**Background**
An integrator links presses into lines for body panels. It needs a floor-standing six-axis robot arm with a swivelling crossbar, which takes each panel out of one press and lays it in the next. Every line differs, so the integrator fits tooling, control cabinet and fence to one customer's site. It expects to take 60 robots a year.

**Goals**
- Carry 90 kg at the crossbar, tooling included.
- Bring the crossbar at least 3.1 m from the first axis, in any direction round the base.
- Turn each of the three main axes at 90°/s or more.
- Tilt the panel about the crossbar by at least 75° either way while the bar stays where it is.
- Hold the panel by two vacuum circuits, each reporting its own vacuum.
- Stop the loaded arm at full speed at mechanical end stops on the main axes (ISO 10218-1).
- Let any motor be changed in the line without taking the arm apart.

**Constraints**
- Floor space: 1.6 m square, within which leaked oil must stay.
- Mass on the foundation: at most 1,800 kg.
- Surroundings: oil mist and metal dust, 10 to 40 °C, three shifts.
- Supply: 400 V motor power and 24 V from the integrator's cabinet, air at 6 bar, all connected at the base.
- Tooling bolts to both ends of the crossbar, on faces 980 mm apart. Each takes four M10 screws on a 124 mm circle and two 10 mm pins 124 mm apart.
- The last wrist axis ends in a flange to ISO 9409-1-125-6-M10, so that the integrator can fit another hand.
- Build cost: at most 60,000 $, without cabinet and tooling.

**Design reasoning**

**What the panel asks of the arm**

The bar must get 3.1 m out and still have room to move. I put the shoulder 350 mm ahead of the first axis, then a link of 1,350, a forearm of 1,200 and 610 from the wrist centre to the bar. Stretched, that is about 3.5 m. At 3.1 m, with wrist and shoulder level, the elbow is still bent by 66°, well away from the straight arm where control gets poor.

Could the wrist alone tilt the panel? Its tilt axis lies 610 mm behind the bar, so a tilt of 75° would move the bar by 2 × 610 × sin 37.5° = 743 mm unless the whole arm followed, inside an open press. So the bar gets its own swivel, A7, with ±90°.

**Holding the arm up**

The payload alone puts 90 × 9.81 × 3.16 = 2.8 kN m on the shoulder. With the arm's own mass I estimate 11.1 kN m. A 27 N m motor through 250:1 at 85% gives 5.74 kN m continuously. Gearing alone would need 484:1, and at 4,250 rpm that turns at 53°/s, where 90 is asked. So the shoulder gets a counterbalance.

A coil spring is the simple kind. But the pull should rise only from 26 to 34 kN over about 200 mm, or 40 N/mm, and such a spring must be stretched 650 mm before it starts. A hydraulic cylinder with two nitrogen accumulators does it in a short length: (50² − 25²) × π/4 × 17.6 MPa = 26 kN with the link upright. Stretched out, 34 kN on a lever of 225 mm takes 7.6 kN m and leaves 3.5. At other angles the match is poorer; I estimate 5.2 kN m at worst.

The other main axes, rated at the joint:
- A1: 27 × 80/26 × 65 × 0.85 = 4.59 kN m. It lifts nothing. At its peak of 11.5 kN m it brings some 4,050 kg m² to 105°/s in about 0.65 s.
- A3: 23 × 64/20 × 80 × 0.85 = 5.0 kN m. Payload, hand and wrist ask about 3.8.

Every joint is a bought cycloidal reducer whose own main bearings carry the next link. That saves a separate bearing and its housing on five axes; A5 and A7 have one more ball bearing on the far side. A1's must take a tilting moment of about 13.5 kN m.

**Three drives through one forearm**

Three 10 kg motors at the wrist would be the short way. Behind the elbow they lie about 1.65 m further back, which takes 30 × 9.81 × 1.65 = 490 N m off A3, a tenth of its rating. So they sit on the forearm's rear face and drive three shafts, one inside the other.

The shafts are sized from the inside outwards. The hand's lines need a guide tube of 22 bore, so the shafts come out at 35, 50 and 65 mm. Their torque, 56 N m at peak, decides nothing. Belts of 22 to 55 teeth step the motors down; carbon-cord 8M belts should not run on fewer than 22. Mitre gears and two more belts lead to the A5 and A6 reducers. These come last in their trains, so play ahead of them is divided by 52 and 36. Each shaft is located at the wrist and floats at the rear, because the warm aluminium arm grows about 0.3 mm more than the steel.

At the wrist, payload and hand ask 90 × 9.81 × 0.61 + 80 × 9.81 × 0.43 = 880 N m. A4 gives 1,070 and A5 990. A6 gives 690 and carries a load that is centred on its axis.

A7's motor lies beside the hand. A planetary gearbox and three spur gears drive a 27:1 reducer on the bar's axis, rated 250 N m. The two spur meshes add only 0.2 / 45 / 27 rad, about 0.6 minutes of arc, at the bar.

For vacuum, a pump on the floor would need two 12 mm hoses through the wrist, and side by side they are wider than the 22 bore. Two ejectors on the hand need one 8 mm air hose, and each has its own vacuum switch.

**Stopping after more than a turn**

To serve any direction, A1 turns ±185°. A fixed block cannot stop that: with a 50 mm dog and a 60 mm block at 285 mm radius, only about 338° remain. So the dog under the column drags a loose ring round the base's neck until the ring's tab meets a buffer. At full speed, stretched and loaded, the arm brings an estimated 6.8 kJ. One crush buffer takes 75 kN × 95 mm = 7.1 kJ and is then replaced. The dog sees 75,000 × 43 / 12,270 = 263 MPa, so it is hardened 42CrMo4. A2, A3 and A5 have polyurethane buffers.

**Castings for sixty a year**

Base, column and link are hollow, curved and full of seats. Welded from plate, each would need its plates cut, fitted and welded sixty times and would still go to the same machines. Sand casting needs one set of patterns and shapes walls, oil rooms and cable ways together. The cost aim settles it, and also settles iron for these three, since the counterbalance carries the link's extra mass. The fork is iron too, a weight that the elbow has to carry. Forearm, arm extension and swing housing are A356, because all of that mass hangs on the elbow or beyond it. The castings carry draft, 3 mm of stock on machined faces, and cored-out heavy places.

The seats of motor and reducer must line up, so those in the column are faced and bored in one clamping. On A3 the sleeve holds the motor's shaft by a land only 12 mm long, so it can rock and a small offset doesn't load the bearings. Covers and boxes are laser-cut sheet, but for the cast belt cover; shafts are turned or cut from tube and ground.

**Lines, assembly and service**

Seven motor lines rise through the middle of A1 and twist over 1,080 mm, or 171° a metre. Across A5 only about 150 mm lie along the axis: 122.5° / 0.15 m = 820° a metre. Thin single cores stand this for a time, so I treat the wrist lines as a wear part; a twisting test must set when to change them.

Tray and floor plate go down first. Base, A1 reducer and column are joined aside and set on two pins. Then come the A2 drive and link, the counterbalance without pressure, the forearm with its A3 reducer, the wrist with its three shafts, the rear belts and motors, the hand, and last the boxes and hood. Every motor slides out after four screws, once its cover is off and the arm is propped, since the brake goes with the motor. A2's oil is drained first, and so is the counterbalance's: with the forearm folded back, its 7.6 kN m faces only 11.1 − 2 × 3.8 = 3.5 and would lift the link off its prop.

**Against the brief**

- 90 kg: not shown yet, even with the load centred on the bar. A2's estimated 5.2 kN m at worst is within a tenth of its 5.74, and from 10 to 40 °C the nitrogen's pressure changes by 30 / 283 = 11%. A5 is as close, and its 85% leaves nothing for two belts and a mitre pair. Both must be recalculated with weighed parts and all losses; if they fall short, A2's gas charge or A5's motor must change. The tilting moments on the reducers' bearings are to be tested. The swing housing and A6's reducer take some 30 N m more of A5, which leaves about 80, so the load's centre may lie only about 0.09 m beyond the bar. Whether the tooling keeps to that, the integrator must still say.
- Reach: met, 3.5 m, all round. Crush dampers 100 mm longer than A2's buffers take some 100 / 263 rad = 22° off its travel at the front, which still leaves 350 + 1,350 × cos 27° + 1,810 = 3,360 mm.
- Speed: met, 105, 101 and 107°/s.
- Tilt: met, ±90°.
- Two vacuum circuits: met; holding force to be tested.
- End stops: missed so far, then to be tested. A1's buffer has only 4% in hand, too little if its motor still pushes: at rated torque that adds 4.59 × 95 / 285 = 1.5 kJ, at peak 3.8. It must take 6.8 + 3.8 = 10.6 kJ, or 112 kN over 95 mm. The dog bears that, at 392 MPa against a yield point of about 650, but its seat in the column, the ring and the base must be recalculated for it. A2 brings some 3,100 × 1.76² / 2 = 4.8 kJ, and over 95 mm at 263 mm radius its motor's peak and the weight left to it add (14.4 + 3.5) × 95 / 263 = 6.5, far too much for polyurethane 35 mm high: it needs crush dampers for 11.3 kJ, and a stop block and noses to match, at some cost in travel. Their room beside the cables must still be checked. On A3, payload and hand alone bring (90 × 1.81² + 80 × 1.63²) × 1.87² / 2 = 0.89 kJ, and over 17 mm at 220 mm radius its motor's peak and the weight add (12.5 + 3.8) × 17 / 220 = 1.26. That makes 126 kN on average, too much for a polyurethane buffer of 63 mm, so A3 needs crush dampers too.
- Motor change: met by layout; time to be tested.
- Floor space: met, the tray is 1,430 mm square. Keeping oil in: missed. The folds leave the rim's corners open by about 4 mm, so a 6 mm square bar is welded into each. But a leak from the stretched arm falls outside the tray, so everything from the elbow outwards must run in grease, if the reducers' makers allow it. A3's 50 mm pinion turns at 107 / 6 × 80 × 64/20 = 4,570 rpm, so its teeth run at 12 m/s, about twice what is usual for grease: a fluid grease must be tested there first.
- Mass: met, about 1,575 kg.
- Surroundings: to be tested. Drives and base electrics are sealed, but the counterbalance's rod has only a wiper against the dust. The life of reducers, bearings and belts in three shifts isn't worked out yet, nor the motors' heat under the hood at 40 °C; both must be before release.
- Supply, tooling faces and flange: met. Both voltages and the air enter at the base, the faces lie 2 × 490 = 980 mm apart with holes for the screws and pins asked for, and the flange has six M10 on 125 mm.
- Cost: not costed; quotes must be added up against the 60,000 $ first. Sand castings, iron from the base to the link, and reducers with their own bearings serve it.

If the counterbalance loses pressure, A2 can hold the stretched arm only within its peak torque, not continuously. Its drive feels the loss itself: stretched out, it has 7.6 kN m more to hold, of which a load on the bar could explain 2.8 at most. So whenever the arm stands, as it does in each press, the controller compares: from 4 kN m beyond what the empty arm's pose asks, it keeps the arm there and sets the brakes. In motion this limit would stop a sound arm, as a load swung at A2's peak torque adds 90 × 3.16² × (14.4 − 3.5) / 3,100 = 3.2 kN m to its weight. A2's brake holds 60 N m, and needs 1.3 × 11,100 / 250 = 58, as the 11.1 kN m is only an estimate.

Some other weaknesses stay open. Beyond ±115° of A5 the controller must limit A6, or the hand meets the fork. The integrator has yet to confirm that its controller will do this and the check on A2. The elbow motor's rating is high for its frame, and its supplier must confirm it. The A1 pinion and the wrist pulleys sit tight on their motor shafts and need a puller. The hand has no guard of its own and relies on the fence, so the integrator must be asked whether that keeps everyone out of its reach.

The model that follows has neither the stronger end stops nor the grease yet, and must not be released without them.

design.py (build123d, millimetres) builds the pieces and their assembly, and ends with product, the parts list, where each made piece names the folder of its shop programs. Its other words: bodies: what moves as one, the first standing still; joins: how the copies of a body hold; joints: a tree, each at 0 in the pose drawn; stops: copies that meet at the end of a range; loops: pins that close a linkage; couples: gears, screws, belts and cables; followers: pushed along until they touch; order: each copy with the way it comes from, and how far; show: about six seconds of the product at work; stands: false if it is held, hung or bolted down; mounted: what a wall, door or bench holds; pushed: stays until it is moved on; yearly: how many are made in a year; spec: the ratings, loads, sizes and flows of such a product; drives: what moves each axis; tools: tool points with their payload; harnesses: wires and cables with their ends, holds and runs, cut to length; tolerances: datums, sizes and fits that matter, by piece. Part 1 of 6:

FILE: design.py
"""Press-line transfer robot: a six-axis arm with a swivelling crossbar hand, on a floor plate in a tray."""
import math
from bisect import bisect
from collections import defaultdict, namedtuple
from contextlib import contextmanager
from functools import cache
from itertools import accumulate

from build123d import *


# A way ("+X", "-Y", ...) points out of the metal; a level is a coordinate on that axis; points are the two other coordinates in x, y, z order.
Holes = namedtuple("Holes", "way level points d depth kind frame point fine", defaults=["through", None, 140, False])  # kind: through, blind, flat, reamed, tapped, tapped through; slanted ones have a frame
Seat = namedtuple("Seat", "way level at d depth cored fit mouth groove", defaults=[0, False, 0, False])  # a round cut with its floor at level, from a cored diameter; mouth: height of its lead-in; a groove has two walls
Round = namedtuple("Round", "outside inside keys", defaults=[(), ()])  # a turned piece: (diameter, z) along z; keys: (key, diameter, z of its middle)
Key = namedtuple("Key", "width height sunk length")
Ring = namedtuple("Ring", "count circle thread")
Gear = namedtuple("Gear", "module teeth width blank key")
Bearing = namedtuple("Bearing", "bore outer width")
Motor = namedtuple("Motor", "side length flange spigot bolts shaft reach key sockets")
Reducer = namedtuple("Reducer", "case rim rim_z carrier hub through input key ratio torque")
Buffer = namedtuple("Buffer", "d height thread stud")
Diamond = namedtuple("Diamond", "d length shank land play tight")  # a locating pin whose head bears on two lands only; its shank is ground oversize
Panel = namedtuple("Panel", "outline holes windows flanges", defaults=[(), (), ()])  # a flat of a sheet piece; corners are (u, v) or (u, v, radius), holes (u, v, d)
Flange = namedtuple("Flange", "start end angle radius panel skew slots", defaults=[0, ()])  # bent up on the left of start-end; skew: how far its end runs on through the bend; slots in the bend: (angle, corners)


def polar(r, angle, about=(0, 0)):
    return about[0] + r * math.cos(math.radians(angle)), about[1] + r * math.sin(math.radians(angle))


def circle_of(ring, about=(0, 0), turn=0):
    return [polar(ring.circle / 2, turn + (k + 0.5) * 360 / ring.count, about) for k in range(ring.count)]


def steps(z, *runs):
    """A stepped profile that starts at z: each run is (diameter, z at its end)."""
    ends = [z, *(end for _, end in runs)]
    return tuple(p for (d, end), start in zip(runs, ends) for p in ((d, start), (d, end)))


def resolver_nets(axis):
    """Three pairs, then their screen."""
    return [f"EXC{axis}A", f"EXC{axis}B", f"SIN{axis}", f"MID{axis}", f"COS{axis}", f"MID{axis}", "GND"]


def oblong(u0, u1, v0, v1, r=0):
    return [(u0, v0, r), (u1, v0, r), (u1, v1, r), (u0, v1, r)]


def toward(way):
    return Vector(*(float(way[0] + "1") * (axis == way[1]) for axis in "XYZ"))


def spot(way, level, at=(0, 0)):
    return Vector(*at[:"XYZ".index(way[1])], level, *at["XYZ".index(way[1]):])


def on(way, level=0, at=(0, 0), turn=0):
    """The place whose z points that way."""
    return Plane(spot(way, level, at), (0, 1, 0) if way[1] == "X" else (1, 0, 0), toward(way)).location * Rot(0, 0, turn)


def swung(corners, angle, about=(0, 0)):
    """Corners given along and beside a ray at that angle."""
    return [(*polar(v, angle + 90, polar(u, angle, about)), *radius) for u, v, *radius in corners]


def stud_holes(buffer, seats):
    return [Holes("+Z", 0, [(0, 0)], buffer.thread, buffer.stud + 2, "tapped", seat) for seat in seats]


O = (0, 0)
STOCK = 3  # on cast faces that are machined
DRAFT = 1.5
LEAD_IN = 0.5
MILLED_BREAK, SHEET_BREAK = 0.5, 0.3  # chamfers on the cut edges that a hand meets; sheet and plate, too large for the tumbler, get theirs at the bench
MOUTH_LEAD, MOUTH_ANGLE = 1.2, 30  # lets spigots and their O-rings into their seats
TIGHT = 0.04  # goes on pins, tubes and shafts that are pressed in
SNUG = 0.013  # goes on shafts under bearings and keyed hubs
PLAY = 0.04  # comes off spigots and slip fits, and goes on the seats of bonded bearings
MILLED = 0.12  # goes on the wide seats that an end mill cuts for the spigots of reducers
SPIGOT_ZONES = dict(spigot_1=0.1, spigot_2=0.07, spigot_3=0.06)  # position zones of the H7 seats of the motors of A1 to A3
CORD, GLAND, FACE_RING = 3, (2.4, 4), 160  # O-rings of the main reducers: cord, depth and width of the grooves, bore of the one in the output face
PITCH = {3: 0.5, 4: 0.7, 5: 0.8, 6: 1, 8: 1.25, 10: 1.5, 12: 1.75, 16: 2, 20: 2.5, 24: 3}
FINE = {10: 1, 16: 1.5, 20: 1.5}  # oil ports to ISO 9974-1, and the piston rod
CLEAR = {3: 3.4, 4: 4.5, 5: 5.5, 6: 6.6, 8: 9, 10: 11, 12: 13.5, 16: 17.5, 24: 25}
HEAD = {4: 7, 5: 8.5, 6: 10, 8: 13, 10: 16, 12: 18, 16: 24}  # ISO 4762

# Axes
SHOULDER = (350, 840)  # A2: ahead of A1, above the foot
LINK_LENGTH, FOREARM_LENGTH, FLANGE_REACH, BAR_REACH = 1350, 1200, 240, 610
ELBOW = (0, 41)  # A3, seen from the forearm's axis
POSE = dict(A1=16, A2=-58, A3=106, A4=45, A5=20, A6=15, A7=0)
LIMITS = dict(A1=(-185, 185), A2=(-140, -5), A3=(-120, 155), A4=(-350, 350), A5=(-122.5, 122.5), A6=(-350, 350), A7=(-90, 90))
OVERRUN = 1  # degrees from the controller's limits to the buffers
STOPS = {axis: (LIMITS[axis][0] - OVERRUN, LIMITS[axis][1] + OVERRUN) for axis in ("A1", "A2", "A3", "A5")}
MAIN_BUFFER, WRIST_BUFFER = Buffer(63, 35, 12, 18), Buffer(40, 20, 8, 10)  # polyurethane, struck squarely on the face
# Mastering, at A2 -90, A3 90 and all others 0: a pin goes through two holes across A1, A2, A3 and A5, and a two-pin gauge bridges A4, A6 and A7
MASTER_PIN, GAUGE_PIN, GAUGE_4_ANGLE = 8, 6, -135
JIG_POINT = 118  # point angle of the twist drills in the jigs

# Keys to DIN 6885 (the 6 x 4 of its part 3, which thin tubes bear), bearings to ISO 15 and DIN 618, seals to DIN 3760
KEY_6, FULL_KEY_6, KEY_8, KEY_10, KEY_12, KEY_14 = Key(6, 4, 2.5, 16), Key(6, 6, 3.5, 18), Key(8, 7, 4, 28), Key(10, 8, 5, 63), Key(12, 8, 5, 32), Key(14, 9, 5.5, 28)
KEYS = {KEY_6: "Key 6", FULL_KEY_6: "Full key 6", KEY_8: "Key 8", KEY_12: "Key 12"}
BALL_20, BALL_30, BALL_35, BALL_40 = Bearing(20, 42, 12), Bearing(30, 62, 16), Bearing(35, 55, 10), Bearing(40, 62, 12)
BALL_50, BALL_65, BAR_BEARING = Bearing(50, 72, 12), Bearing(65, 90, 13), Bearing(40, 80, 18)
NEEDLE_20, NEEDLE_35, NEEDLE_50 = Bearing(20, 26, 12), Bearing(35, 42, 12), Bearing(50, 58, 20)
SHIM_55, SHIM_72 = Bearing(49, 54.8, 0.5), Bearing(65, 71.8, 0.5)
SEAL_100, SEAL_70, SEAL_30, ROD_SEAL, ROD_WIPER = Bearing(100, 120, 12), Bearing(70, 90, 10), Bearing(30, 42, 7), Bearing(25, 35, 7), Bearing(25, 33, 5)
GUIDE_BUSH, ROD_BUSH = Bearing(24, 27, 15), Bearing(25, 28, 12)
EYE_BEARING, EYE_CLIP = Bearing(40, 80, 28), Bearing(70, 83.5, 2.5)  # sealed spherical roller bearing, C0 90 kN, and its circlip to DIN 472
COPPER_10, COPPER_20 = Bearing(10, 14, 1), Bearing(20, 26, 1.5)  # DIN 7603
# Second pins of pieces that are reamed apart. Along the line to the round pin they give 0.12, 0.11 and 0.34 each way
DIAMOND_8, DIAMOND_12, DIAMOND_20 = Diamond(8, 20, 11, 1.2, PLAY, 0.04), Diamond(12, 24, 12, 2, PLAY, 0.05), Diamond(20, 50, 24, 2, 2 * PLAY, 0.06)  # shanks x6 in H7

# Servo motors with IEC 60072 flanges, run-out to DIN 42955 R, and shaft ends to order; sockets: mouth, way and thread of the power and the resolver socket
BIG_MOTOR = Motor(190, 290, 18, 180, Ring(4, 215, 12), 38, 80, KEY_10, [((118, 20, 165), "+Y", 40), ((110, 20, 210), "+Y", 23)])
ELBOW_MOTOR = Motor(150, 245, 15, 130, Ring(4, 165, 10), 30, 58, KEY_8, [((98, -20, 60), "-Y", 40), ((90, -20, 102), "-Y", 23)])
WRIST_MOTOR = Motor(116, 240, 12, 110, Ring(4, 130, 8), 24, 95, KEY_8, [((0, 22, 258), "+Z", 23), ((0, -22, 258), "+Z", 23)])
HAND_MOTOR = Motor(100, 215, 10, 80, Ring(4, 115, 6), 19, 40, FULL_KEY_6, [((66, -20, 130), "-Y", 23), ((66, -20, 170), "-Y", 23)])

# Cycloidal reducers with their own main bearings; z runs from the carrier's output face toward the motor
REDUCER_1 = Reducer(steps(8, (420, 50), (490, 80), (420 - PLAY, 90)), Ring(16, 456, 16), (50, 80), (350, 100), Ring(12, 290, 16), False, Round(steps(10, (140, 112), (130 + 2 * TIGHT, 137)), steps(10, (104, 137))), KEY_14, 65, 4900)
REDUCER_2 = Reducer(steps(10, (330, 90), (400, 120), (330 - PLAY, 128)), Ring(20, 368, 12), (90, 120), (280, 122), Ring(12, 230, 16), False, Round(steps(20, (60, 150)), steps(20, (38 + PLAY, 150))), KEY_10, 250, 6000)
REDUCER_3 = Reducer(steps(10, (280, 80), (336, 105), (280 - PLAY, 113)), Ring(12, 310, 12), (80, 105), (236, 113), Ring(16, 196, 12), False, Round(steps(8, (100, 124), (90 + 2 * TIGHT, 146)), steps(8, (74, 146))), KEY_14, 80, 5000)
REDUCER_4 = Reducer(steps(7, (196, 55), (240, 85), (186 - PLAY, 91)), Ring(12, 218, 8), (55, 85), (170, 85), Ring(8, 140, 10), True, Round(steps(8, (80, 85)), steps(8, (65, 85))), KEY_6, 56, 1200)
REDUCER_5 = Reducer(steps(7, (158 - PLAY, 42), (190, 56), (158 - PLAY, 62)), Ring(12, 175, 8), (42, 56), (126, 62), Ring(12, 100, 10), True, Round(steps(6, (55, 62)), steps(6, (40, 62))), KEY_12, 52, 1000)
REDUCER_6 = REDUCER_5._replace(key=KEY_8, ratio=36)
REDUCER_7 = Reducer(steps(7, (112, 20), (133, 34), (113 - PLAY, 56)), Ring(16, 123, 5), (20, 34), (94, 62), Ring(8, 76, 8), True, Round(steps(6, (52, 66), (48 + 2 * TIGHT, 83)), steps(6, (41, 83))), KEY_6, 27, 250)

# Tray and floor plate
TRAY, TRAY_RIM, TRAY_SHEET = 1430, 24, 2.66
PLATE_D, PLATE_BORE, PLATE_T = 1080, 560, 25.4
ANCHORS = Holes("+Z", PLATE_T, circle_of(Ring(8, 970, 20)), 22, PLATE_T)

# Base frame; its origin is the middle of the foot's underside
FOOT_D, FOOT_T, LEDGE, COLLAR_D, BASE_TOP = 840, 28, 105, 684, 320
BASE_OUTSIDE = ((FOOT_D, -STOCK), (FOOT_D - 2, FOOT_T), (724, FOOT_T + 1), (714, FOOT_T + 6), (704, LEDGE), (COLLAR_D, LEDGE), (COLLAR_D - 1.2, 135), (384, 290), (382, BASE_TOP + 8))
BASE_INSIDE = ((694, -STOCK), (690, 40), (650, 85), (604, 128), (356, 262), (354, 287))
FORK_BLOCK = (92, 300, 866, 800, 100)  # from x, to x, diameter at the foot and at its top, height
FORK_SLOT = (196, 50, 172, 54)  # middle x and z, width, height
FOOT_CIRCLE = 780
FOOT_BOLTS = Holes("+Z", FOOT_T + 1, [polar(FOOT_CIRCLE / 2, a + b) for a in (0, 180) for b in (-22.5, 22.5, 83, 97)], CLEAR[24], FOOT_T + 1 + STOCK)
FOOT_SPOTS = Holes("+Z", FOOT_T + 1, FOOT_BOLTS.points, 46, 3, "flat")
FOOT_PINS = Holes("+Z", FOOT_T + 1, [(s * FOOT_CIRCLE / 2, 0) for s in (1, -1)], 20, FOOT_T + 1 + STOCK, "reamed")
TUBE_1 = Round((*steps(0, (100 + 2 * TIGHT, 186)), (97, 192)), steps(0, (88, 192)))  # its taper opens the seal's lip
LINER_1 = Round(steps(-20, (88 + 3 * TIGHT, 192), (97, 200)), ((85, -20), (80, -10), (80, 186), (84, 195), (92, 200)))
HORN_TOP = 341  # of the horns that carry the buffers; the neck is cast with a rim as high, which is milled off
BASE_PORT, BASE_PORT_Z = (0, -270), 250  # the harness enters here
BASE_EARTH, BASE_EARTH_Z = (110, -235), 238
BASE_DRAIN = (0, 66)  # the oil of A1 runs out under the reducer, and through a hose to a capped union in the foot's wall; the filler lets the air in
DRAIN_OUTLET = Holes("+Z", 0, [O], 16, 26, "tapped through", on("+Y", 354.5, (0, 70)) * Rot(4, 0, 0), fine=True)
SHROUD_SCREWS = [Holes(way, side * COLLAR_D / 2, [(0, 120)], 6, 14, "tapped") for way, side in (("+X", 1), ("-X", -1), ("+Y", 1))]
BASE_CUTS = dict(
    top=Seat("+Z", BASE_TOP + 5, O, 390, HORN_TOP - BASE_TOP - 5, 340), carrier=Seat("+Z", BASE_TOP, O, REDUCER_1.carrier[0] + MILLED, 8, 90, True, 5), tube=Seat("+Z", BASE_TOP - 20, O, 100, 20, 90, True),
    port_face=Seat("+Z", BASE_PORT_Z, BASE_PORT, 84, STOCK), port=Holes("+Z", BASE_PORT_Z, [BASE_PORT], 48, 16, "flat"),
    earth_face=Holes("+Z", BASE_EARTH_Z + STOCK, [BASE_EARTH], 32, STOCK, "flat"), earth=Holes("+Z", BASE_EARTH_Z, [BASE_EARTH], 8, 20, "tapped"),
    bolts=Holes("+Z", BASE_TOP, circle_of(REDUCER_1.hub), CLEAR[16], 33), spots=Holes("-Z", 287, circle_of(REDUCER_1.hub), 28, 3, "flat"),
    drain_face=Holes("-Z", 287, [BASE_DRAIN], 30, 3, "flat"), drain=Holes("-Z", 290, [BASE_DRAIN], 16, 30, "tapped through", fine=True),
    clamps=Holes("+Z", FOOT_T + 1, [polar(FOOT_CIRCLE / 2, a + b) for a in (0, 180) for b in (-11, 11)], 8, FOOT_T + 1 + STOCK), top_clamps=Holes("-Z", 287, circle_of(Ring(6, 220, 8)), 8, 41))

# Stop of A1, which turns more than once round: a dog under the column drags a greased ring on the base's neck by its nose, against one buffer or the other
STOP_1_R, DOG_D, DOG_Z, NOSE_SIDE, NOSE_HEIGHT = 285, 50, 347, 60, 40
NECK_D, RING_Z, RING_T, RING_D, RING_SHIFT, TAB_R, TAB_ANGLE = 366, 302, 25.4, 450, 20, 320, 13
RING_BORE, RING_CLAMPS = Seat("+Z", 0, O, NECK_D + 0.5, RING_T, NECK_D - 6), Holes("+Z", RING_T, circle_of(Ring(4, 410, 8), (RING_SHIFT / 2, 0)), 8, RING_T)
RING_TRAVEL = STOPS["A1"][1] - 180 + math.degrees(math.asin((DOG_D + NOSE_SIDE) / 2 / STOP_1_R))  # each way
CRUSH_BUFFER, CRUSH_DOME = Buffer(50, 135, 12, 18), 40
HORN_ANGLE = RING_TRAVEL + TAB_ANGLE + math.degrees(math.asin(CRUSH_DOME / STOP_1_R))  # to the centre of the dome, so that the buffer is struck squarely at half its stroke
BUFFER_SEATS_1 = [Rot(0, 0, 90 + side * HORN_ANGLE) * Pos(STOP_1_R, 0, RING_Z + RING_T / 2) * Rot(side * (90 - DRAFT), 0, 0) * Pos(0, 0, CRUSH_DOME - CRUSH_BUFFER.height) for side in (-1, 1)]
HORN_ROOT, HORN_FILLET, MASTER_1 = 130, 20, (275, 124)
HORN_FACE = (CRUSH_BUFFER.height - CRUSH_DOME) / math.cos(math.radians(DRAFT)) - (RING_Z + RING_T / 2 - HORN_ROOT) * math.tan(math.radians(DRAFT))
HORN = [(253, HORN_FACE, 10), (317, HORN_FACE, 10), (302, 153, 60), (264, 211, 12), (214, 180, 12)]
HORN_POCKET, HORN_POCKET_AT = ((60, 80), (26, 215)), (260, 140)  # cores out each horn's root from below
BASE_STOP_CUTS = [*stud_holes(CRUSH_BUFFER, BUFFER_SEATS_1), Holes("+Z", HORN_TOP, [MASTER_1], MASTER_PIN, 12, "reamed", point=JIG_POINT)]

# Shroud, connection housing and converter box
SHEET, COVER_T, BEND_R = 1.9, 3.04, 3
TRAY_FOLD, TRAY_CORNER = TRAY / 2 - BEND_R - TRAY_SHEET, 6  # where the rim's bends start, and the square bar that closes each of its corners
SHROUD_R, SHROUD_TOP, SHROUD_ARC, SHROUD_HOLE = COLLAR_D / 2 + 0.2, 436, 296, 7
HOUSING_HALF, HOUSING_Y, HOUSING_KNEE, HOUSING_LEAN = 205, -398, 335, 15
PANEL_T, PANEL_HALF, PANEL_Z = 4.76, 200, (108, 330)
PANEL_SCREWS = [(x, z) for x in (-184, 184) for z in (124, 165)] + [(x, 318) for x in (20, 184)]
BOX_X, BOX_Z, BOX_DEPTH, BOX_CHAMFER = (-182, -10), (180, 326), 112, 40
BOX_SCREWS = [(x, z) for x in (BOX_X[0] - 12, BOX_X[1] + 12) for z in (205, 300)]
# The box is welded shut but for its frame, which lies on a foam gasket; its cables come through one gland: IP65
BOX_FRAME = Panel(oblong(-PANEL_HALF - 2, 9, 172, PANEL_Z[1], 4), [(*at, CLEAR[4]) for at in BOX_SCREWS], [oblong(BOX_X[0] + 6, BOX_X[1] - 6, BOX_Z[0] + 6, BOX_Z[1] - 6, 3)])
GASKET_T, GASKET_SQUEEZED, GLAND_AT, GLAND_THREAD = 3, 2.1, (-95, 262), 32
SOCKETS, SOCKET_SIZE, SOCKET_WINDOW, SOCKET_BACK = [(x, 245) for x in (45, 100, 155)], (43, 113, 96), (35, 86), 26  # heavy-duty bulkhead housings of size 16B, shut behind by a shell with a gland
SOCKET_SCREWS = [(x, y) for x in (-16, 16) for y in (-51.5, 51.5)]
EARTH_AT, AIR_AT = (45, 150), (120, 150)
BOARD, BOARD_T, BOARD_HOLES = (112, 126), 1.6, [(x, y) for x in (-50, 50) for y in (-57, 0, 57)]
*RESOLVER_SOCKETS, LINK_SOCKET = [(x, y) for x in (-41, 28) for y in (45, 20, -5, -30)]  # pin 1 of each
LINK_NETS = ["+24V", "GND", "DATA_A", "DATA_B"]

# Column: rows are x, y from, y to, z from, z to, fullness above and below, height of the widest line
COLUMN_ROWS = [(-484, -80, 60, 668, 712, 3, 690), (-460, -90, 84, 618, 752, 3.4, 686), (-410, -94, 112, 560, 768, 3.4, 677), (-300, -94, 214, 458, 776, (3.2, 3.2), 660), (-200, -94, 274, 400, 812, (3.2, 3.6), 655),
               (-100, -92, 308, 385, 878, (3, 3.8), 665), (0, -88, 324, 385, 945, (3, 3.8), 690), (150, -80, 315, 415, 1022, (4, 3.8), 750), (250, -74, 298, 455, 1054, (5, 4), 795), (350, -70, 288, 510, 1062, (5.5, 4.4), 825),
               (450, -68, 284, 590, 1034, (5.5, 5), 835), (515, -66, 280, 672, 978, (5.5, 5.5), 835), (550, -62, 276, 745, 915, 5.5, 835), (564, -56, 270, 805, 862, 5.5, 835)]
COLUMN_WALL = 11
COLUMN_FOOT = 400
DISH = ((490, COLUMN_FOOT - STOCK), (500, 420), (634, 441), (650, 447), (650, 456), (630, 464), (476, 470), (440, 488))
MOUTH = (326, SHOULDER[1], 196, 168)  # middle x and z, half width, half height
PIVOT, PIVOT_BOSS, PIVOT_HOLE, PIVOT_FACE, PIVOT_FLOOR = (-420, 690), 136, 92, 118, -76
KEEL = [(-280, 446), (-440, 456, 40), (-492, 530, 60), (-476, 690), (-280, 690)]
TAIL_RIB = [(-270, 452), (-452, 476, 14), (-446, 680), (-270, 680)]
FLANK_RIB, FLANK_RIB_PLANE = [(0, 0), (0, 142), (60, 124, 150), (126, 72, 30), (128, 0)], Plane(Pos(-345, 0, 537) * Rot(0, -147, 0))  # rises to the pivot's boss
PINION_1 = Gear(3, 26, 30, Round(steps(0, (84, 30), (60, 118)), steps(0, (38 + SNUG - TIGHT, 118))), KEY_10)
WHEEL_1 = Gear(3, 80, 25, Round(steps(0, (246, 25)), steps(0, (130, 25))), KEY_14)
MOTOR_1_ANGLE, MOTOR_1_Z, MOTOR_2_Y = 135, 555, -40
WELL = [(-335, -56, 30), (14, -56, 70), (14, 244, 105), (-225, 244, 110), (-335, 120, 60)]
MOTOR_1_AT = polar(PINION_1.module * (PINION_1.teeth + WHEEL_1.teeth) / 2, MOTOR_1_ANGLE)
MOTOR_PAD, SHOULDER_FACE, GEAR_ROOM_TOP = oblong(-97, 97, -97, 97, 40), -80, 468
MOTOR_NECK_D, MOTOR_PAD_T = 146, 31  # the pad of the A1 motor is a flange on a neck
FEED_PAD, FEED_ANGLE = oblong(110, 170, -50, 50), -36  # in the oil room of A2: leads the melt from the riser to the motor's flange
COLUMN_PORT, BRACKET_SCREWS = (175, 545), [(-130, -8), (-95, -8)]
BUFFERS = [(-462, 567)]
DOG_SEAT = Seat("-Z", COLUMN_FOOT + 52, (-STOP_1_R, 0), DOG_D, 52, 0, True)
STOP_DOG = Round(steps(DOG_Z, (DOG_D + TIGHT, DOG_SEAT.level)))
# Stop of A2: a block under the shoulder carries a buffer on each side, which two noses of the link strike
STOP_2_R, STOP_2_ANGLE, STOP_2_FACE, STOP_2_HEIGHT, BLOCK_HALF, TONGUE_HALF, BLOCK_FOOT = 263, 283, -96, 130, 35, 30, 30
BLOCK = [(-70, 0), (70, 0), (70, BLOCK_FOOT, 4), (TONGUE_HALF, BLOCK_FOOT, 10), (TONGUE_HALF, 166, 4), (-TONGUE_HALF, 166, 4), (-TONGUE_HALF, BLOCK_FOOT, 10), (-70, BLOCK_FOOT, 4)]
BLOCK_SCREWS, BLOCK_PINS, MASTER_2 = [(u, v) for u in (-18, 18) for v in (-52, 52)], [(0, -20), (0, 20)], 148
BLOCK_CUTS = dict(screws=Holes("-Z", 0, BLOCK_SCREWS, CLEAR[16], BLOCK_FOOT), pins=Holes("-Z", 0, BLOCK_PINS, 20, 26, "reamed", point=JIG_POINT), master=Holes("-X", -BLOCK_HALF, [(0, MASTER_2)], MASTER_PIN, 2 * BLOCK_HALF, "reamed"),
                  buffers=[Holes(way, side * TONGUE_HALF, [(0, STOP_2_HEIGHT)], MAIN_BUFFER.thread, MAIN_BUFFER.stud + 1, "tapped") for way, side in (("-Y", -1), ("+Y", 1))])
COLUMN_CUTS = dict(  # the oil ways and drains are so many because they take the clamp screws on the gantry machine
    foot=Seat("-Z", COLUMN_FOOT, O, 494, STOCK, 408), case_1=Seat("-Z", COLUMN_FOOT + 12, O, 420, 12, 408, True, 12), bolts_1=Holes("-Z", COLUMN_FOOT, circle_of(REDUCER_1.rim), 16, 30, "tapped"),
    seal=Seat("-Z", GEAR_ROOM_TOP + SEAL_100.width, O, SEAL_100.outer, SEAL_100.width, 108, True, SEAL_100.width),
    motor_1=Seat("+Z", MOTOR_1_Z, MOTOR_1_AT, 244, STOCK, 100), spigot_1=Seat("+Z", MOTOR_1_Z - 6, MOTOR_1_AT, BIG_MOTOR.spigot, 6, 100, True, 6),
    motor_bolts_1=Holes("+Z", MOTOR_1_Z, circle_of(BIG_MOTOR.bolts, MOTOR_1_AT), 12, 22, "tapped"),
    bracket_faces=Holes("+Z", MOTOR_1_Z + STOCK, BRACKET_SCREWS, 32, STOCK, "flat"), bracket=Holes("+Z", MOTOR_1_Z, BRACKET_SCREWS, 6, 14, "tapped"),
    oil_face=Holes("+Z", 488, [(-90, -165)], 30, 2, "flat"), oil=Holes("+Z", 486, [(-90, -165)], 16, 18, "tapped through", fine=True),
    shoulder=Seat("-Y", SHOULDER_FACE, SHOULDER, 426, STOCK + 1, 320), case_2=Seat("-Y", SHOULDER_FACE + 10, SHOULDER, 330, 14, 316, True, 10), bolts_2=Holes("-Y", SHOULDER_FACE, circle_of(REDUCER_2.rim, SHOULDER), 12, 24, "tapped"),
    pivot_face=Seat("-Y", -129.5, PIVOT, 144, STOCK), pivot=Seat("-Y", -75, PIVOT, 36, 54.5, 0, True),
    port=Holes("-Y", SHOULDER_FACE, [COLUMN_PORT], 56, 16, "flat"), buffer_faces=Holes("-Y", -99, BUFFERS, 50, STOCK, "flat"), buffers=Holes("-Y", -96, BUFFERS, 12, 24, "tapped"),
    oil_2=Holes("+Y", MOTOR_2_Y - 2, circle_of(Ring(2, 300, 8), SHOULDER), 8, 21, "tapped through"), clamps=Holes("-Y", -84, [(-470, 525), (-468, 612)], 8, 50),
    oil_ways=Holes("+Y", -54, circle_of(Ring(16, 124, 8), SHOULDER), 8, 15), drains=Holes("+Z", 475, [polar(280, a) for a in (150, 160, *range(210, 331, 20))], 8, 56),
    motor_2=Seat("+Y", MOTOR_2_Y, SHOULDER, 276, STOCK, 170), spigot_2=Seat("+Y", MOTOR_2_Y - 6, SHOULDER, BIG_MOTOR.spigot, 6, 170, True, 6),
    dog_face=Seat("-Z", COLUMN_FOOT, DOG_SEAT.at, 170, STOCK), dog=DOG_SEAT, master=Holes("+Z", 466, swung([MASTER_1], -90), MASTER_PIN, 32, "reamed", point=JIG_POINT),
    stop_faces=[Seat("-Y", STOP_2_FACE, at, 126, STOCK) for at in swung([(STOP_2_R, -38), (STOP_2_R, 38)], STOP_2_ANGLE, SHOULDER)],
    stop=[Holes("-Y", STOP_2_FACE, swung(points, STOP_2_ANGLE, polar(STOP_2_R, STOP_2_ANGLE, SHOULDER)), d, depth, kind, point=JIG_POINT) for points, d, depth, kind in ((BLOCK_SCREWS, 16, 33, "tapped"), (BLOCK_PINS, 20, 26, "reamed"))],
    motor_bolts_2=Holes("+Y", MOTOR_2_Y, circle_of(BIG_MOTOR.bolts, SHOULDER), 12, 20, "tapped"))
# Faced and bored in one clamping, so that each motor runs true to its reducer. The motors' seats are 180 H7 to IEC 60072
COLUMN_TRUED = [COLUMN_CUTS[name] for name in ("foot", "dog_face", "case_1", "seal", "motor_1", "spigot_1", "shoulder", "case_2", "motor_2", "spigot_2")]

# Counterbalance: x runs from its pivot to the link's lug. Oil on the rod's side, at 176 bar with the link upright, pulls with 26 to 34 kN
BALANCER_Y, LUG_RADIUS, LUG_ANGLE = -165, 225, 200
LUG = polar(LUG_RADIUS, LUG_ANGLE)
REAR_EYE_D, REAR_EYE_W, REAR_EYE_FACE, ROD_EYE_D, ROD_EYE_W, ROD_EYE_FACE = 150, 70, 68, 104, 40, 80
BARREL_D, BARREL_LENGTH, PISTON_D, ROD_D, HEAD_T = 64, 365, 50, 25, 60
BARREL_END, BARREL_RING = 60 - 2 * PLAY, BARREL_LENGTH - 5
BARREL = Round(steps(0, (BARREL_END, 10), (BARREL_D, BARREL_LENGTH - 14), (BARREL_END, BARREL_RING - 1.7), (56, BARREL_RING + 1.7), (BARREL_END, BARREL_LENGTH)),
               (*steps(0, (PISTON_D, BARREL_LENGTH - 3.5)), (PISTON_D + 2.5, BARREL_LENGTH)))  # 20 degrees lead the piston seal in
# The rod's threads have DIN 76 reliefs with round corners. Held by its flats, it is screwed up to 45 kN against both shoulders; 20 degrees lead it into its seal
ROD_SHOULDER, ROD_RELIEF_R, ROD_FLATS = 325, 1, (22, 29, 47)  # flats: across, from z, to z
ROD = Round((*steps(0, (20, 20), (17.7, 25), (ROD_D - PLAY, ROD_SHOULDER - 2.7)), (23, ROD_SHOULDER), *steps(ROD_SHOULDER, (17.7, 330), (20, 350))))
ROD_THREADS = [(20, 0, 20), (20, 350, 330)]
OIL_WAY, OIL_WAY_X, PLUG_SEAT, PLUG_LENGTH, HEAD_EAR = 14, 21, (16, 18), 17, (52, 8)  # each plug is backed by the step under its seat; ears: width, and length past their ports
PISTON = Round(steps(0, (PISTON_D - 0.4, 8), (45, 17.7), (PISTON_D - 0.4, 31), (39, 35.2), (PISTON_D - 0.4, 42)))  # grooves to ISO 10766 and ISO 7425-1
PISTON_THREAD = Holes("+Z", PISTON.outside[-1][1], [O], 20, 29, "tapped", fine=True)  # blind, so that no oil passes it
TIE_RODS, TIE_LENGTH, TIE_THREAD = [(-22, 36), (22, 36), (0, -42)], 438, 24
ACCUMULATORS, ACCUMULATOR = [(-10, 113), (-70, -98)], (140, 230)
PIVOT_SPACER = Round(steps(0, (50, 21.5)), steps(0, (EYE_BEARING.bore + 0.1, 21.5)))
PIVOT_PIN = Round(steps(0, (36 + TIGHT, 50), (EYE_BEARING.bore + SNUG, 99.5), (50, 121.5), (88, 130)))
PIVOT_THREAD = Holes("-Z", 0, [O], 12, 24, "tapped")
LUG_PIN = Round(steps(0, (EYE_BEARING.bore + SNUG, 4), (37.5, 5.85), (EYE_BEARING.bore + SNUG, 33.85), (50 + TIGHT, 118.85), (64, 127)))  # groove to DIN 471
EYE_CUTS = dict(barrel=Seat("+X", REAR_EYE_FACE - 6, O, 60, 6, 0, True), rods=Holes("+X", REAR_EYE_FACE, TIE_RODS, 12, 22, "tapped"),
                vent=Holes("+X", REAR_EYE_FACE - 6, [O], 4, 14, "blind"), vent_out=Holes("-Y", -REAR_EYE_W / 2, [(52, 0)], 5, 38, "blind"))
HEAD_CUTS = dict(
    barrel=Seat("-X", 12, O, 60, 12, 0, True, 12), gallery=Seat("-X", 28, O, 44, 16), throat=Seat("-X", 39, O, ROD_D + 2, 11, 0, True), seal=Seat("-X", 39, O, ROD_SEAL.outer, ROD_SEAL.width + 1, ROD_D + 2, groove=True),
    land=Seat("+X", 38, O, ROD_D + 0.3, 3, 0, True), bush=Seat("+X", 41, O, ROD_BUSH.outer, ROD_BUSH.width, 0, True), lip=Seat("+X", 53, O, ROD_D + 6, 7, 0, True), wiper=Seat("+X", 53, O, ROD_WIPER.outer, ROD_WIPER.width, ROD_D + 6, groove=True),
    rods=Holes("+X", HEAD_T, TIE_RODS, CLEAR[12], HEAD_T), ports=Holes("-X", 0, ACCUMULATORS, 20, 24, "tapped", fine=True),
    filler=Holes("+X", HEAD_T, ACCUMULATORS[:1], 10, 14, "tapped", fine=True), filler_way=Holes("+X", HEAD_T, ACCUMULATORS[:1], 5, 33),
    gauge=Holes("-Y", -46, [(21, 0)], 10, 26, "tapped through", fine=True), relief=Holes("+Y", 42, [(21, 0)], 10, 22, "tapped through", fine=True))

# Link arm: rows are z, x from, x to, y from, y to, fullness, parting
LINK_PARTING, LINK_WALL, LINK_DRAFT = -236, 13, 4
LINK_ROWS = [(*row, LINK_PARTING) for row in [(-200, -200, 200, -264, -150, 5), (30, -196, 208, -266, -118, 5), (280, -146, 238, -274, -102, 6), (520, -128, 212, -282, -118, 6), (760, -124, 186, -287, -142, 6),
                                              (1000, -134, 176, -296, -152, 6), (1200, -162, 178, -305, -156, 6), (1330, -180, 180, -308, -158, 5), (1530, -180, 180, -308, -158, 5)]]
LINK_TOP, LINK_WINDOW, LINK_CLIP, CAP_FACE = (0, LINK_LENGTH), (25, 500, 84, 220), (57, 250), -310
CAP_SCREWS, LINK_EARTH = Ring(6, 262, 6), (-60, 400)
LINK_BEAD, LINK_CREASE, LINK_LUG = [(22, 352), (-40, 322), (-82, 250)], [(-92, 300), (-84, 400), (-72, 520)], (-128, 135)
EAR_D, EAR_FACE, ELBOW_CLIP, ELBOW_FLOOR = 112, -264, (36, 1170), -236
NOSES = [swung([(170, side * (TONGUE_HALF + MAIN_BUFFER.height)), (tip, side * (TONGUE_HALF + MAIN_BUFFER.height), 4), *back], STOP_2_ANGLE + 90 + end)
         for end, side, tip, back in zip(STOPS["A2"], (-1, 1), (276, 297), ([(263, -100, 20), (226, -154), (170, -120)], [(295, 92, 20), (225, 235), (170, 235)]))]
# Stop of A3: a post on the forearm runs into a notch on either side of the link, against a buffer
STOP_3_R, STOP_3_ANGLE, STOP_3_Y, POST_D, NOTCH_FLOOR, NOTCH_TOP, NOTCH_R = 220, sum(LIMITS["A3"]) / 2, -171, 70, -208, -136, (184, 260)
SHOULDER_RECESS_AT, SHOULDER_FILLET, ELBOW_FILLET = (20, -100), 60, 20  # the link's rooms for the reducers have round corners
LINK_RIBS, LINK_RIB_T, LINK_RIB_Z = (-95, 130), 12, (100, 330)  # inside the link, across its step at the shoulder
NOTCHES, NOTCH_BACK = [(STOP_3_ANGLE + 90 - end, side) for end, side in zip(STOPS["A3"], (1, -1))], POST_D / 2 + MAIN_BUFFER.height
BUFFER_SEATS_3 = [on("-Y", STOP_3_Y, LINK_TOP, angle) * on(way, side * NOTCH_BACK, (STOP_3_R, 0)) for (angle, side), way in zip(NOTCHES, ("-Y", "+Y"))]
MASTER_3, POST_AT = polar(STOP_3_R, STOP_3_ANGLE, LINK_TOP), polar(STOP_3_R, STOP_3_ANGLE, ELBOW)
STOP_POST = Round(steps(-70, (60 + 2 * TIGHT, 0), (POST_D, 99)))
POST_CUTS = Holes("+Z", STOP_POST.outside[-1][1], [O], MASTER_PIN, 12, "reamed", point=JIG_POINT)
LINK_CUTS = dict(
    face_2=Seat("+Y", -195, O, 330, STOCK, 270), carrier_2=Seat("+Y", -200, O, REDUCER_2.carrier[0] + MILLED, 8, 120, True, 5), bolts_2=Holes("+Y", -200, circle_of(REDUCER_2.hub), CLEAR[16], 38),
    lug=Seat("-Y", -190, LUG, 50, 74, 0, True), lug_face=Seat("-Y", EAR_FACE, LUG, 70, STOCK), spots_2=Holes("-Y", -238, circle_of(REDUCER_2.hub), 28, 3, "flat"),
    face_3=Seat("+Y", -205, LINK_TOP, 280, STOCK, 226), carrier_3=Seat("+Y", -210, LINK_TOP, REDUCER_3.carrier[0] + MILLED, 8, 62, True, 5), tube=Seat("+Y", -228, LINK_TOP, 70, 18, 62, True),
    bolts_3=Holes("+Y", -210, circle_of(REDUCER_3.hub, LINK_TOP), CLEAR[12], 27), spots_3=Holes("-Y", -237, circle_of(REDUCER_3.hub, LINK_TOP), 22, 2, "flat"),
    cap=Seat("-Y", CAP_FACE, LINK_TOP, 296, STOCK, 236), cap_screws=Holes("-Y", CAP_FACE, circle_of(CAP_SCREWS, LINK_TOP), 6, 13, "tapped"),
    clamps=[Holes("+Y", -204, circle_of(Ring(4, 56, 8)), 8, 35), *(Holes(way, level, [(x, 1192) for x in (-45, 0, 45)], 8, 34) for way, level in (("+Y", -208), ("-Y", -306)))],
    elbow_clip_way=Holes("-Y", -306, [ELBOW_CLIP], 12, 20), elbow_clip=Holes("-Y", ELBOW_FLOOR, [ELBOW_CLIP], 6, 12, "tapped"), buffers=stud_holes(MAIN_BUFFER, BUFFER_SEATS_3),
    master=[Holes("+X", 202, [O], MASTER_PIN, 12, "reamed", on("-Y", STOP_2_FACE - MASTER_2, O, STOP_2_ANGLE), point=JIG_POINT), Holes("-Y", LINK_PARTING - 10, [MASTER_3], MASTER_PIN, 34, "reamed", point=JIG_POINT)],
    clip_face=Holes("-Y", -288, [LINK_CLIP, LINK_EARTH], 44, STOCK, "flat"), clip=Holes("-Y", -285, [LINK_CLIP, LINK_EARTH], 6, 14, "tapped"))
TUBE_3 = Round((*steps(0, (70 + 2 * TIGHT, 179)), (67.5, 184)), steps(0, (62, 184)))  # its taper opens the seal's lip
LINER_3 = Round(steps(-17, (84, -9), (62 + 3 * TIGHT, 185)), ((78, -17), (62, -14), (56, -7), (56, 178), (60, 185)))

# Forearm: rows are x, y from, y to, z from, z to, fullness
ARM_ROWS = [(-300, -127, 161, -180, 185, 2.8), (-220, -125, 154, -172, 196, 2.8), (-80, -98, 134, -156, 216, 3), (60, -94, 124, -138, 209, 3), (200, -106, 124, -124, 152, 2.5), (350, -114, 114, -114, 114, 2.1), (490, -113, 113, -113, 113, 2)]
ARM_WALL = 12
ARM_REAR, ARM_FRONT, ARM_NOSE_D, ELBOW_D, ELBOW_FACE, MOTOR_3_Y = -315, 510, 232, 338, -105, 125
REAR_FLANGE = (-131, 165, -185, 190, 105)  # y from, y to, z from, z to, corner radius
REAR_SCREWS = [(153, -70), (153, 70), (60, 178), (5, 178), (-119, 30), (-119, -30), (5, -173), (60, -173), (125, 150), (125, -145)]
REAR_PINS = [(32, 178), (32, -173)]
PINION_3 = Gear(2.5, 20, 26, Round(steps(0, (55, 26), (36, 30), (30 + SNUG, 148)), (), [(KEY_8, 30, 131)]), None)
WHEEL_3 = Gear(2.5, 64, 22, Round(steps(0, (165, 22)), steps(0, (90, 22))), KEY_14)
MOTOR_3_ANGLE = 247.5
MOTOR_3_AT = polar(PINION_3.module * (PINION_3.teeth + WHEEL_3.teeth) / 2, MOTOR_3_ANGLE, ELBOW)
# The sleeve rests on the motor's shaft by a short greased land at its mouth, and can rock there: this land and the 6206 alone carry the pinion
SLEEVE_3 = Round(steps(0, (46, 88)), steps(0, (30 - SNUG, 34), (31, 76), (30 + PLAY, 88)))
SLEEVE_KEYWAY = KEY_8._replace(width=8.07)  # a sliding keyway, at the middle of 8 D10 to DIN 6885
HOOD_Y, HOOD_Z, HOOD_R, HOOD_REAR, HOOD_SEAM = (-90, 200), (-200, 230), 110, -795, -5
HOOD_SCREWS = [(-278, 0), (-278, 42)]
CARRIER_Y, CARRIER_SCREWS = 146, [(-150, 150), (265, 45), (395, -50)]
PLUG_BOSS = (205, -62)  # an inspection plug; it opens into the dry room round the shafts
OIL_3 = (0, -78)  # filler and drain of A3
NOSE_BOSS = (487, 30)
NOSE_PINS = [(0, -84), (0, 84)]
GUARD = Bearing(70, 76, 290)  # keeps the harness off the shafts
FLOAT = 1  # each way, for the outer shaft's rear bearing: warm, the arm grows 0.3 more than its shafts
BEARING_BOSS = Seat("-X", -240, O, 114, STOCK, BALL_65.outer - 2 * STOCK)  # cut back to clear the outer shaft's pulley; the face needn't clean up

ARM_CUTS = dict(
    rear_screws=Holes("-X", ARM_REAR, REAR_SCREWS, 8, 17, "tapped"), rear_pins=Holes("-X", ARM_REAR, REAR_PINS, 8, 12, "reamed"),
    boss=BEARING_BOSS, bearing=Seat("-X", BEARING_BOSS.level + BALL_65.width + FLOAT, O, BALL_65.outer + PLAY, BALL_65.width + FLOAT, 70, True), guard=Seat("-X", -202, O, GUARD.outer, 24, 70, True),
    front=Seat("+X", ARM_FRONT, O, 240, STOCK, 90), spigot=Seat("+X", ARM_FRONT - 7, O, 100, 7, 90, True), front_screws=Holes("+X", ARM_FRONT, circle_of(Ring(12, 134, 12)), 12, 25, "tapped"),
    front_pins=Holes("+X", ARM_FRONT, NOSE_PINS, 12, 13, "reamed"), post_face=Seat("-Y", ELBOW_FACE, POST_AT, 110, STOCK), post=Seat("-Y", ELBOW_FACE + 71, POST_AT, 60, 71, 0, True, 71),
    elbow=Seat("-Y", ELBOW_FACE, ELBOW, 346, 20, 270), case_3=Seat("-Y", ELBOW_FACE + 10, ELBOW, 280, 10, 270, True, 10), bolts_3=Holes("-Y", ELBOW_FACE, circle_of(REDUCER_3.rim, ELBOW), 12, 24, "tapped"),
    seal=Seat("-Y", -48, ELBOW, SEAL_70.outer, 10, 76, True), pinion_seal=Seat("-Y", -31, MOTOR_3_AT, SEAL_30.outer, 10, 0, True),
    pinion=Seat("-Y", -42, MOTOR_3_AT, BALL_30.outer + PLAY, BALL_30.width, 0, True), pinion_relief=Seat("-Y", -41, MOTOR_3_AT, 52, 1),
    oil_faces=[Holes("+Z", 214, [OIL_3], 30, 6, "flat"), Holes("-Z", -134, [OIL_3], 30, 8, "flat")], oil=[Holes(way, z, [OIL_3], 16, 32, "tapped through", fine=True) for way, z in (("+Z", 208), ("-Z", -126))],
    motor_3=Seat("+Y", MOTOR_3_Y, MOTOR_3_AT, 204, 18, 96), spigot_3=Seat("+Y", MOTOR_3_Y - 6, MOTOR_3_AT, ELBOW_MOTOR.spigot, 6, 96, True, 6),
    motor_bolts=Holes("+Y", MOTOR_3_Y, circle_of(ELBOW_MOTOR.bolts, MOTOR_3_AT), 10, 19, "tapped"),
    carrier_faces=Holes("+Y", CARRIER_Y + STOCK, CARRIER_SCREWS, 40, STOCK, "flat"), carrier=Holes("+Y", CARRIER_Y, CARRIER_SCREWS, 10, 20, "tapped"),
    plug_face=Holes("+Y", 122, [PLUG_BOSS], 30, 2, "flat"), plug=Holes("+Y", 120, [PLUG_BOSS], 16, 34, "tapped through", fine=True),
    top_faces=Holes("+Z", HOOD_Z[1] + STOCK, HOOD_SCREWS, 40, STOCK, "flat"), top=Holes("+Z", HOOD_Z[1], HOOD_SCREWS, 8, 18, "tapped"),
    under_faces=Holes("-Z", HOOD_Z[0] - STOCK, HOOD_SCREWS, 40, STOCK, "flat"), under=Holes("-Z", HOOD_Z[0], HOOD_SCREWS, 8, 18, "tapped"))
# Turned true: first the reducer's seat, then, standing on that, the motor's seat (130 H7 to IEC 60072) in line with the pinion's bearing, in one holding
ELBOW_TRUED, PINION_TRUED = ([ARM_CUTS[name] for name in names] for names in (("elbow", "case_3", "seal"), ("motor_3", "spigot_3", "pinion_seal", "pinion")))
RAIL_SCREWS, RAIL_T = [(x, HOOD_SEAM + z) for x in (-770, -560) for z in (-11, 11)], 9.53
SKIRT_SCREWS = [(x, -30) for x in (-570, -420)]
SKIRT = Panel(oblong(-600, -370, -84, -18, 6), [(*at, 6.4) for at in SKIRT_SCREWS])
EXTENSION_LENGTH = 205
EXTENSION = ((192, 0), (198, 50), (248, 170), (248, EXTENSION_LENGTH))
EXTENSION_ROOM = ((160, 23), (170, 60), (216, 160), (176, 180), (176, EXTENSION_LENGTH + STOCK))

# Wrist drives: three motors, three belts and three shafts one inside the other
# The belts reduce 2.5:1. The shafts run at 1270 rpm at most, a third of the inner one's whirling speed, and the mitre gears at 5 m/s
# Each shaft is located at the wrist alone, and floats at its rear end
MOTOR_TEETH, SHAFT_TEETH, FORK_TEETH, BELT_PITCH, BELT_WIDTH, PULLEY_WIDTH = 22, 55, 30, 8, 12, 20  # a carbon-cord 8M belt runs on no fewer than 22 teeth
BELT_CORD, BELT_BACK = 0.8, 2.4  # from the land between its teeth
PULLEYS = {20: (FORK_TEETH, FULL_KEY_6), 24: (MOTOR_TEETH, KEY_8), 35: (SHAFT_TEETH, KEY_6), 40: (FORK_TEETH, KEY_6), 50: (SHAFT_TEETH, KEY_6), 65: (SHAFT_TEETH, KEY_6)}  # by bore
MOTOR_CENTRES, MOTOR_SHIFT, MOTOR_PLATE_T, PLATE_PORT = 105.5, 1, 20, (70, 121)
WRIST_DRIVES = dict(A4=(240, -262), A5=(120, -285), A6=(0, -310))  # angle of the motor about the axis, x of its belt's pulleys
WRIST_MOTORS = [polar(MOTOR_CENTRES, angle) for angle, _ in WRIST_DRIVES.values()]
PULLEY_ROOMS = [polar(105, angle) for angle, _ in WRIST_DRIVES.values()]  # cored in the forearm for the motors' pulleys
SHAFT_4 = Round(steps(0, (65 + SNUG, 975), (65 + TIGHT, 1040)), steps(0, (NEEDLE_50.outer, NEEDLE_50.width), (57, 1040)), [(KEY_6, 65, 11), (KEY_6, 65, 1020)])
SHAFT_5 = Round(steps(0, (50 + SNUG, 1150)), steps(0, (NEEDLE_35.outer, 12), (41, 1138), (NEEDLE_35.outer, 1150)), [(KEY_6, 50, 11), (KEY_6, 50, 1136)])
SHAFT_6 = Round(steps(0, (35 + SNUG, 1279)), steps(0, (GUIDE_BUSH.outer, 1279)), [(KEY_6, 35, 29), (KEY_6, 35, 1268)])
SHAFT_STARTS = dict(A4=-263, A5=-286, A6=-329)
GUARD_TUBE = Round(steps(0, (GUARD.outer + 2 * TIGHT, 22)) + steps(24, (GUARD.outer - 0.4, GUARD.width)), steps(0, (GUARD.bore, GUARD.width)))
GUIDE_D, GUIDE_BORE, GUIDE_4_LENGTH, GUIDE_6_LENGTH = 24, 22, 1296, 236
GUIDE_4 = Round(steps(0, (GUIDE_D - PLAY, GUIDE_4_LENGTH)), steps(0, (GUIDE_BORE, GUIDE_4_LENGTH)))
GUIDE_6 = Round(steps(0, (GUIDE_D - PLAY, GUIDE_6_LENGTH)), steps(0, (GUIDE_BORE, GUIDE_6_LENGTH)), [(KEY_6, GUIDE_D, GUIDE_6_LENGTH)])  # the notch takes the slip ring's lug
HOLDER = Round(steps(0, (74, 8), (46, 30)), steps(0, (34, 16), (36, 30)))  # with its split grommet out, the plugs pass it
HOLDER_SCREWS = Ring(3, 60, 5)
PLATE_CUTS = dict(
    motors=[Seat("-X", 0, at, WRIST_MOTOR.spigot + 3 * MOTOR_SHIFT, MOTOR_PLATE_T) for at in WRIST_MOTORS],
    motor_bolts=[Holes("-X", -MOTOR_PLATE_T, circle_of(WRIST_MOTOR.bolts, at, angle), 8, MOTOR_PLATE_T, "tapped through") for at, (angle, _) in zip(WRIST_MOTORS, WRIST_DRIVES.values())],
    screws=Holes("-X", -MOTOR_PLATE_T, REAR_SCREWS, CLEAR[8], MOTOR_PLATE_T), sinks=Holes("-X", -MOTOR_PLATE_T, REAR_SCREWS, 15, 9, "flat"),
    holder=Holes("-X", -MOTOR_PLATE_T, circle_of(HOLDER_SCREWS), 5, 11, "tapped"), centre=Holes("-X", -MOTOR_PLATE_T, [O], 39, MOTOR_PLATE_T + 1, "flat"), port=Holes("-X", -MOTOR_PLATE_T, [PLATE_PORT], 44, MOTOR_PLATE_T + 1, "flat"),
    bearing=Seat("+X", -NEEDLE_35.width, O, NEEDLE_35.outer, NEEDLE_35.width, 0, True), pins=Holes("+X", 0, REAR_PINS, 8, 10, "reamed"))

# Hose box, in its own frame on the forearm. It stores a spare turn of the tool's air line; the dress pack and its return spring come with the tooling
HOSE_BOX_Z, HOSE_BOX_TILT, HOSE_BOX_DEPTH, CARRIER_T, STEADY_T = 277, 9, 118, 4.76, 9.53
HOSE_BOX, HOSE_BOX_R, HOSE_BOX_SEAM = [(-182, 68), (-182, 208), (-46, 295), (442, 295), (495, 242), (495, 28), (442, -25), (-46, -25)], 30, (200, -25)
HOSE_BOX_SCREWS, GUARD_SCREWS = [(x, 112) for x in (-90, 60, 330)], [(462, y) for y in (188, 240)]
BOX_PLUG = (280, 220)
DRUM, DRUM_AT = Round(steps(0, (150, HOSE_BOX_DEPTH - SHEET)), steps(0, (120, HOSE_BOX_DEPTH - SHEET))), (200, 135)
DRUM_SCREWS, MANIFOLD_AT, OUTLET_AT, BULKHEAD = Ring(3, 135, 6), (-125, 182), (450, 95), 20

# Fork: rows as for the column, from the wrist centre
FORK_ROWS = [(-372, -97, 97, -97, 97, 2), (-335, -112, 106, -104, 104, 2.1), (-270, -136, 124, -88, 88, 2.6), (-180, -142, 156, -72, 72, 3.2), (-100, -142, 174, -74, 74, 4), (-20, -142, 174, -76, 76, 4.5), (74, -142, 172, -74, 74, 4.5)]
FORK_REAR, FORK_NECK_D, CHEEKS, CROTCH, COVER_FACE, CAP_Y = -400, 196, (-92, 122), -160, -150, 176
CROSS_5, CROSS_6 = -303, -215  # the cross shafts
BELT_CASE, BELT_RIM = (66, 114), 16  # radii at the rear and at the wrist centre
BELT_Y = dict(A5=-136, A6=-158)
BELT_LENGTHS = {"Motor belt": 536, "Belt A5": 848, "Belt A6": 672}  # those in the fork have 2 of slack until their rollers are turned out
ROLLER_TEETH = 24  # the tension rollers run on the belts' toothed side
FORK_PULLEY_R, ROLLER_R = (teeth * BELT_PITCH / math.tau - BELT_CORD for teeth in (FORK_TEETH, ROLLER_TEETH))
ROLLER, ROLLER_THROW, ROLLER_Y = Bearing(40, 2 * ROLLER_R, 22), 9, -134  # eccentric tension rollers, at the middle of their travel
FORK_BELTS = dict(A5=(CROSS_5, -154), A6=(CROSS_6, -117))  # x of the driving pulley and of the roller
ROLLERS = {axis: (x, round(FORK_PULLEY_R - ROLLER_R + math.sqrt(2 * (BELT_LENGTHS[f"Belt {axis}"] + 2 * far - FORK_TEETH * BELT_PITCH) * x * (x - far) / far))) for axis, (far, x) in FORK_BELTS.items()}
ROLLER_SCREWS = {axis: (x + ROLLER_THROW, z) for axis, (x, z) in ROLLERS.items()}
COVER_SCREWS = [polar(BELT_CASE[1] - 7, a) for a in (0, 50, 99, -99, -50)] + [polar(BELT_CASE[0] - 7, a, (CROSS_5, 0)) for a in (99, 180, -99)] + [polar(sum(BELT_CASE) / 2 - 7, a, (CROSS_5 / 2, 0)) for a in (99, -99)]
PARTITION_X, PARTITION_Y = (-246, -236), (-20, -13)  # parts the dry cable room from the gears, and carries the guide tube, which so turns with the lines' bend
HAND_HOLE, HAND_HOLE_Z = (-212, 36), 86  # the hand's lines are led through the eye from here
FORK_EYE = Plane((-189, 64, 0), (0, 0, 1), (*polar(1, 72), 0)).location
RETAINER_SCREWS, SIDE_CAP_SCREWS = [(CROSS_6 + x, 0) for x in (-36, 36)], Ring(4, 100, 5)
RETAINER_TAIL, SUNK_HEAD = Holes("+Z", COVER_T, [(CROSS_5 - 36, 0)], 5, COVER_T), 8.96  # under the A5 pulley the retainer has a countersunk screw, ISO 10642 M4
MITRE_MODULE, MITRE_TEETH, MITRE_FRONT, MITRE_BACK, MITRE_HUB = 4, 20, 33.5, 45, 57  # from the cones' apex
HALF_TOOTH = 180 / MITRE_TEETH
MITRE_HUBS = {20: 29, 35: 44, 50: 60}
# Stop of A5: a pad on either side of the swing housing strikes a buffer on a wedge in the crotch
STOP_5_AT, STOP_5_PAD, MASTER_5 = (102, 5), 92, (-62, 38)
BUFFER_SEATS_5 = [Rot(0, end, 0) * on(way, side * (STOP_5_PAD + WRIST_BUFFER.height), STOP_5_AT) for end, way, side in zip(STOPS["A5"], ("-Z", "+Z"), (1, -1))]
FORK_JIG_CUTS = [*stud_holes(WRIST_BUFFER, BUFFER_SEATS_5), Holes("+Z", 0, [O], GAUGE_PIN, 8, "reamed", Rot(GAUGE_4_ANGLE, 0, 0) * Pos(-386, 0, FORK_NECK_D / 2), JIG_POINT)]
NECK_BORE, NECK_SCREWS = 96, Ring(4, 107, 5)
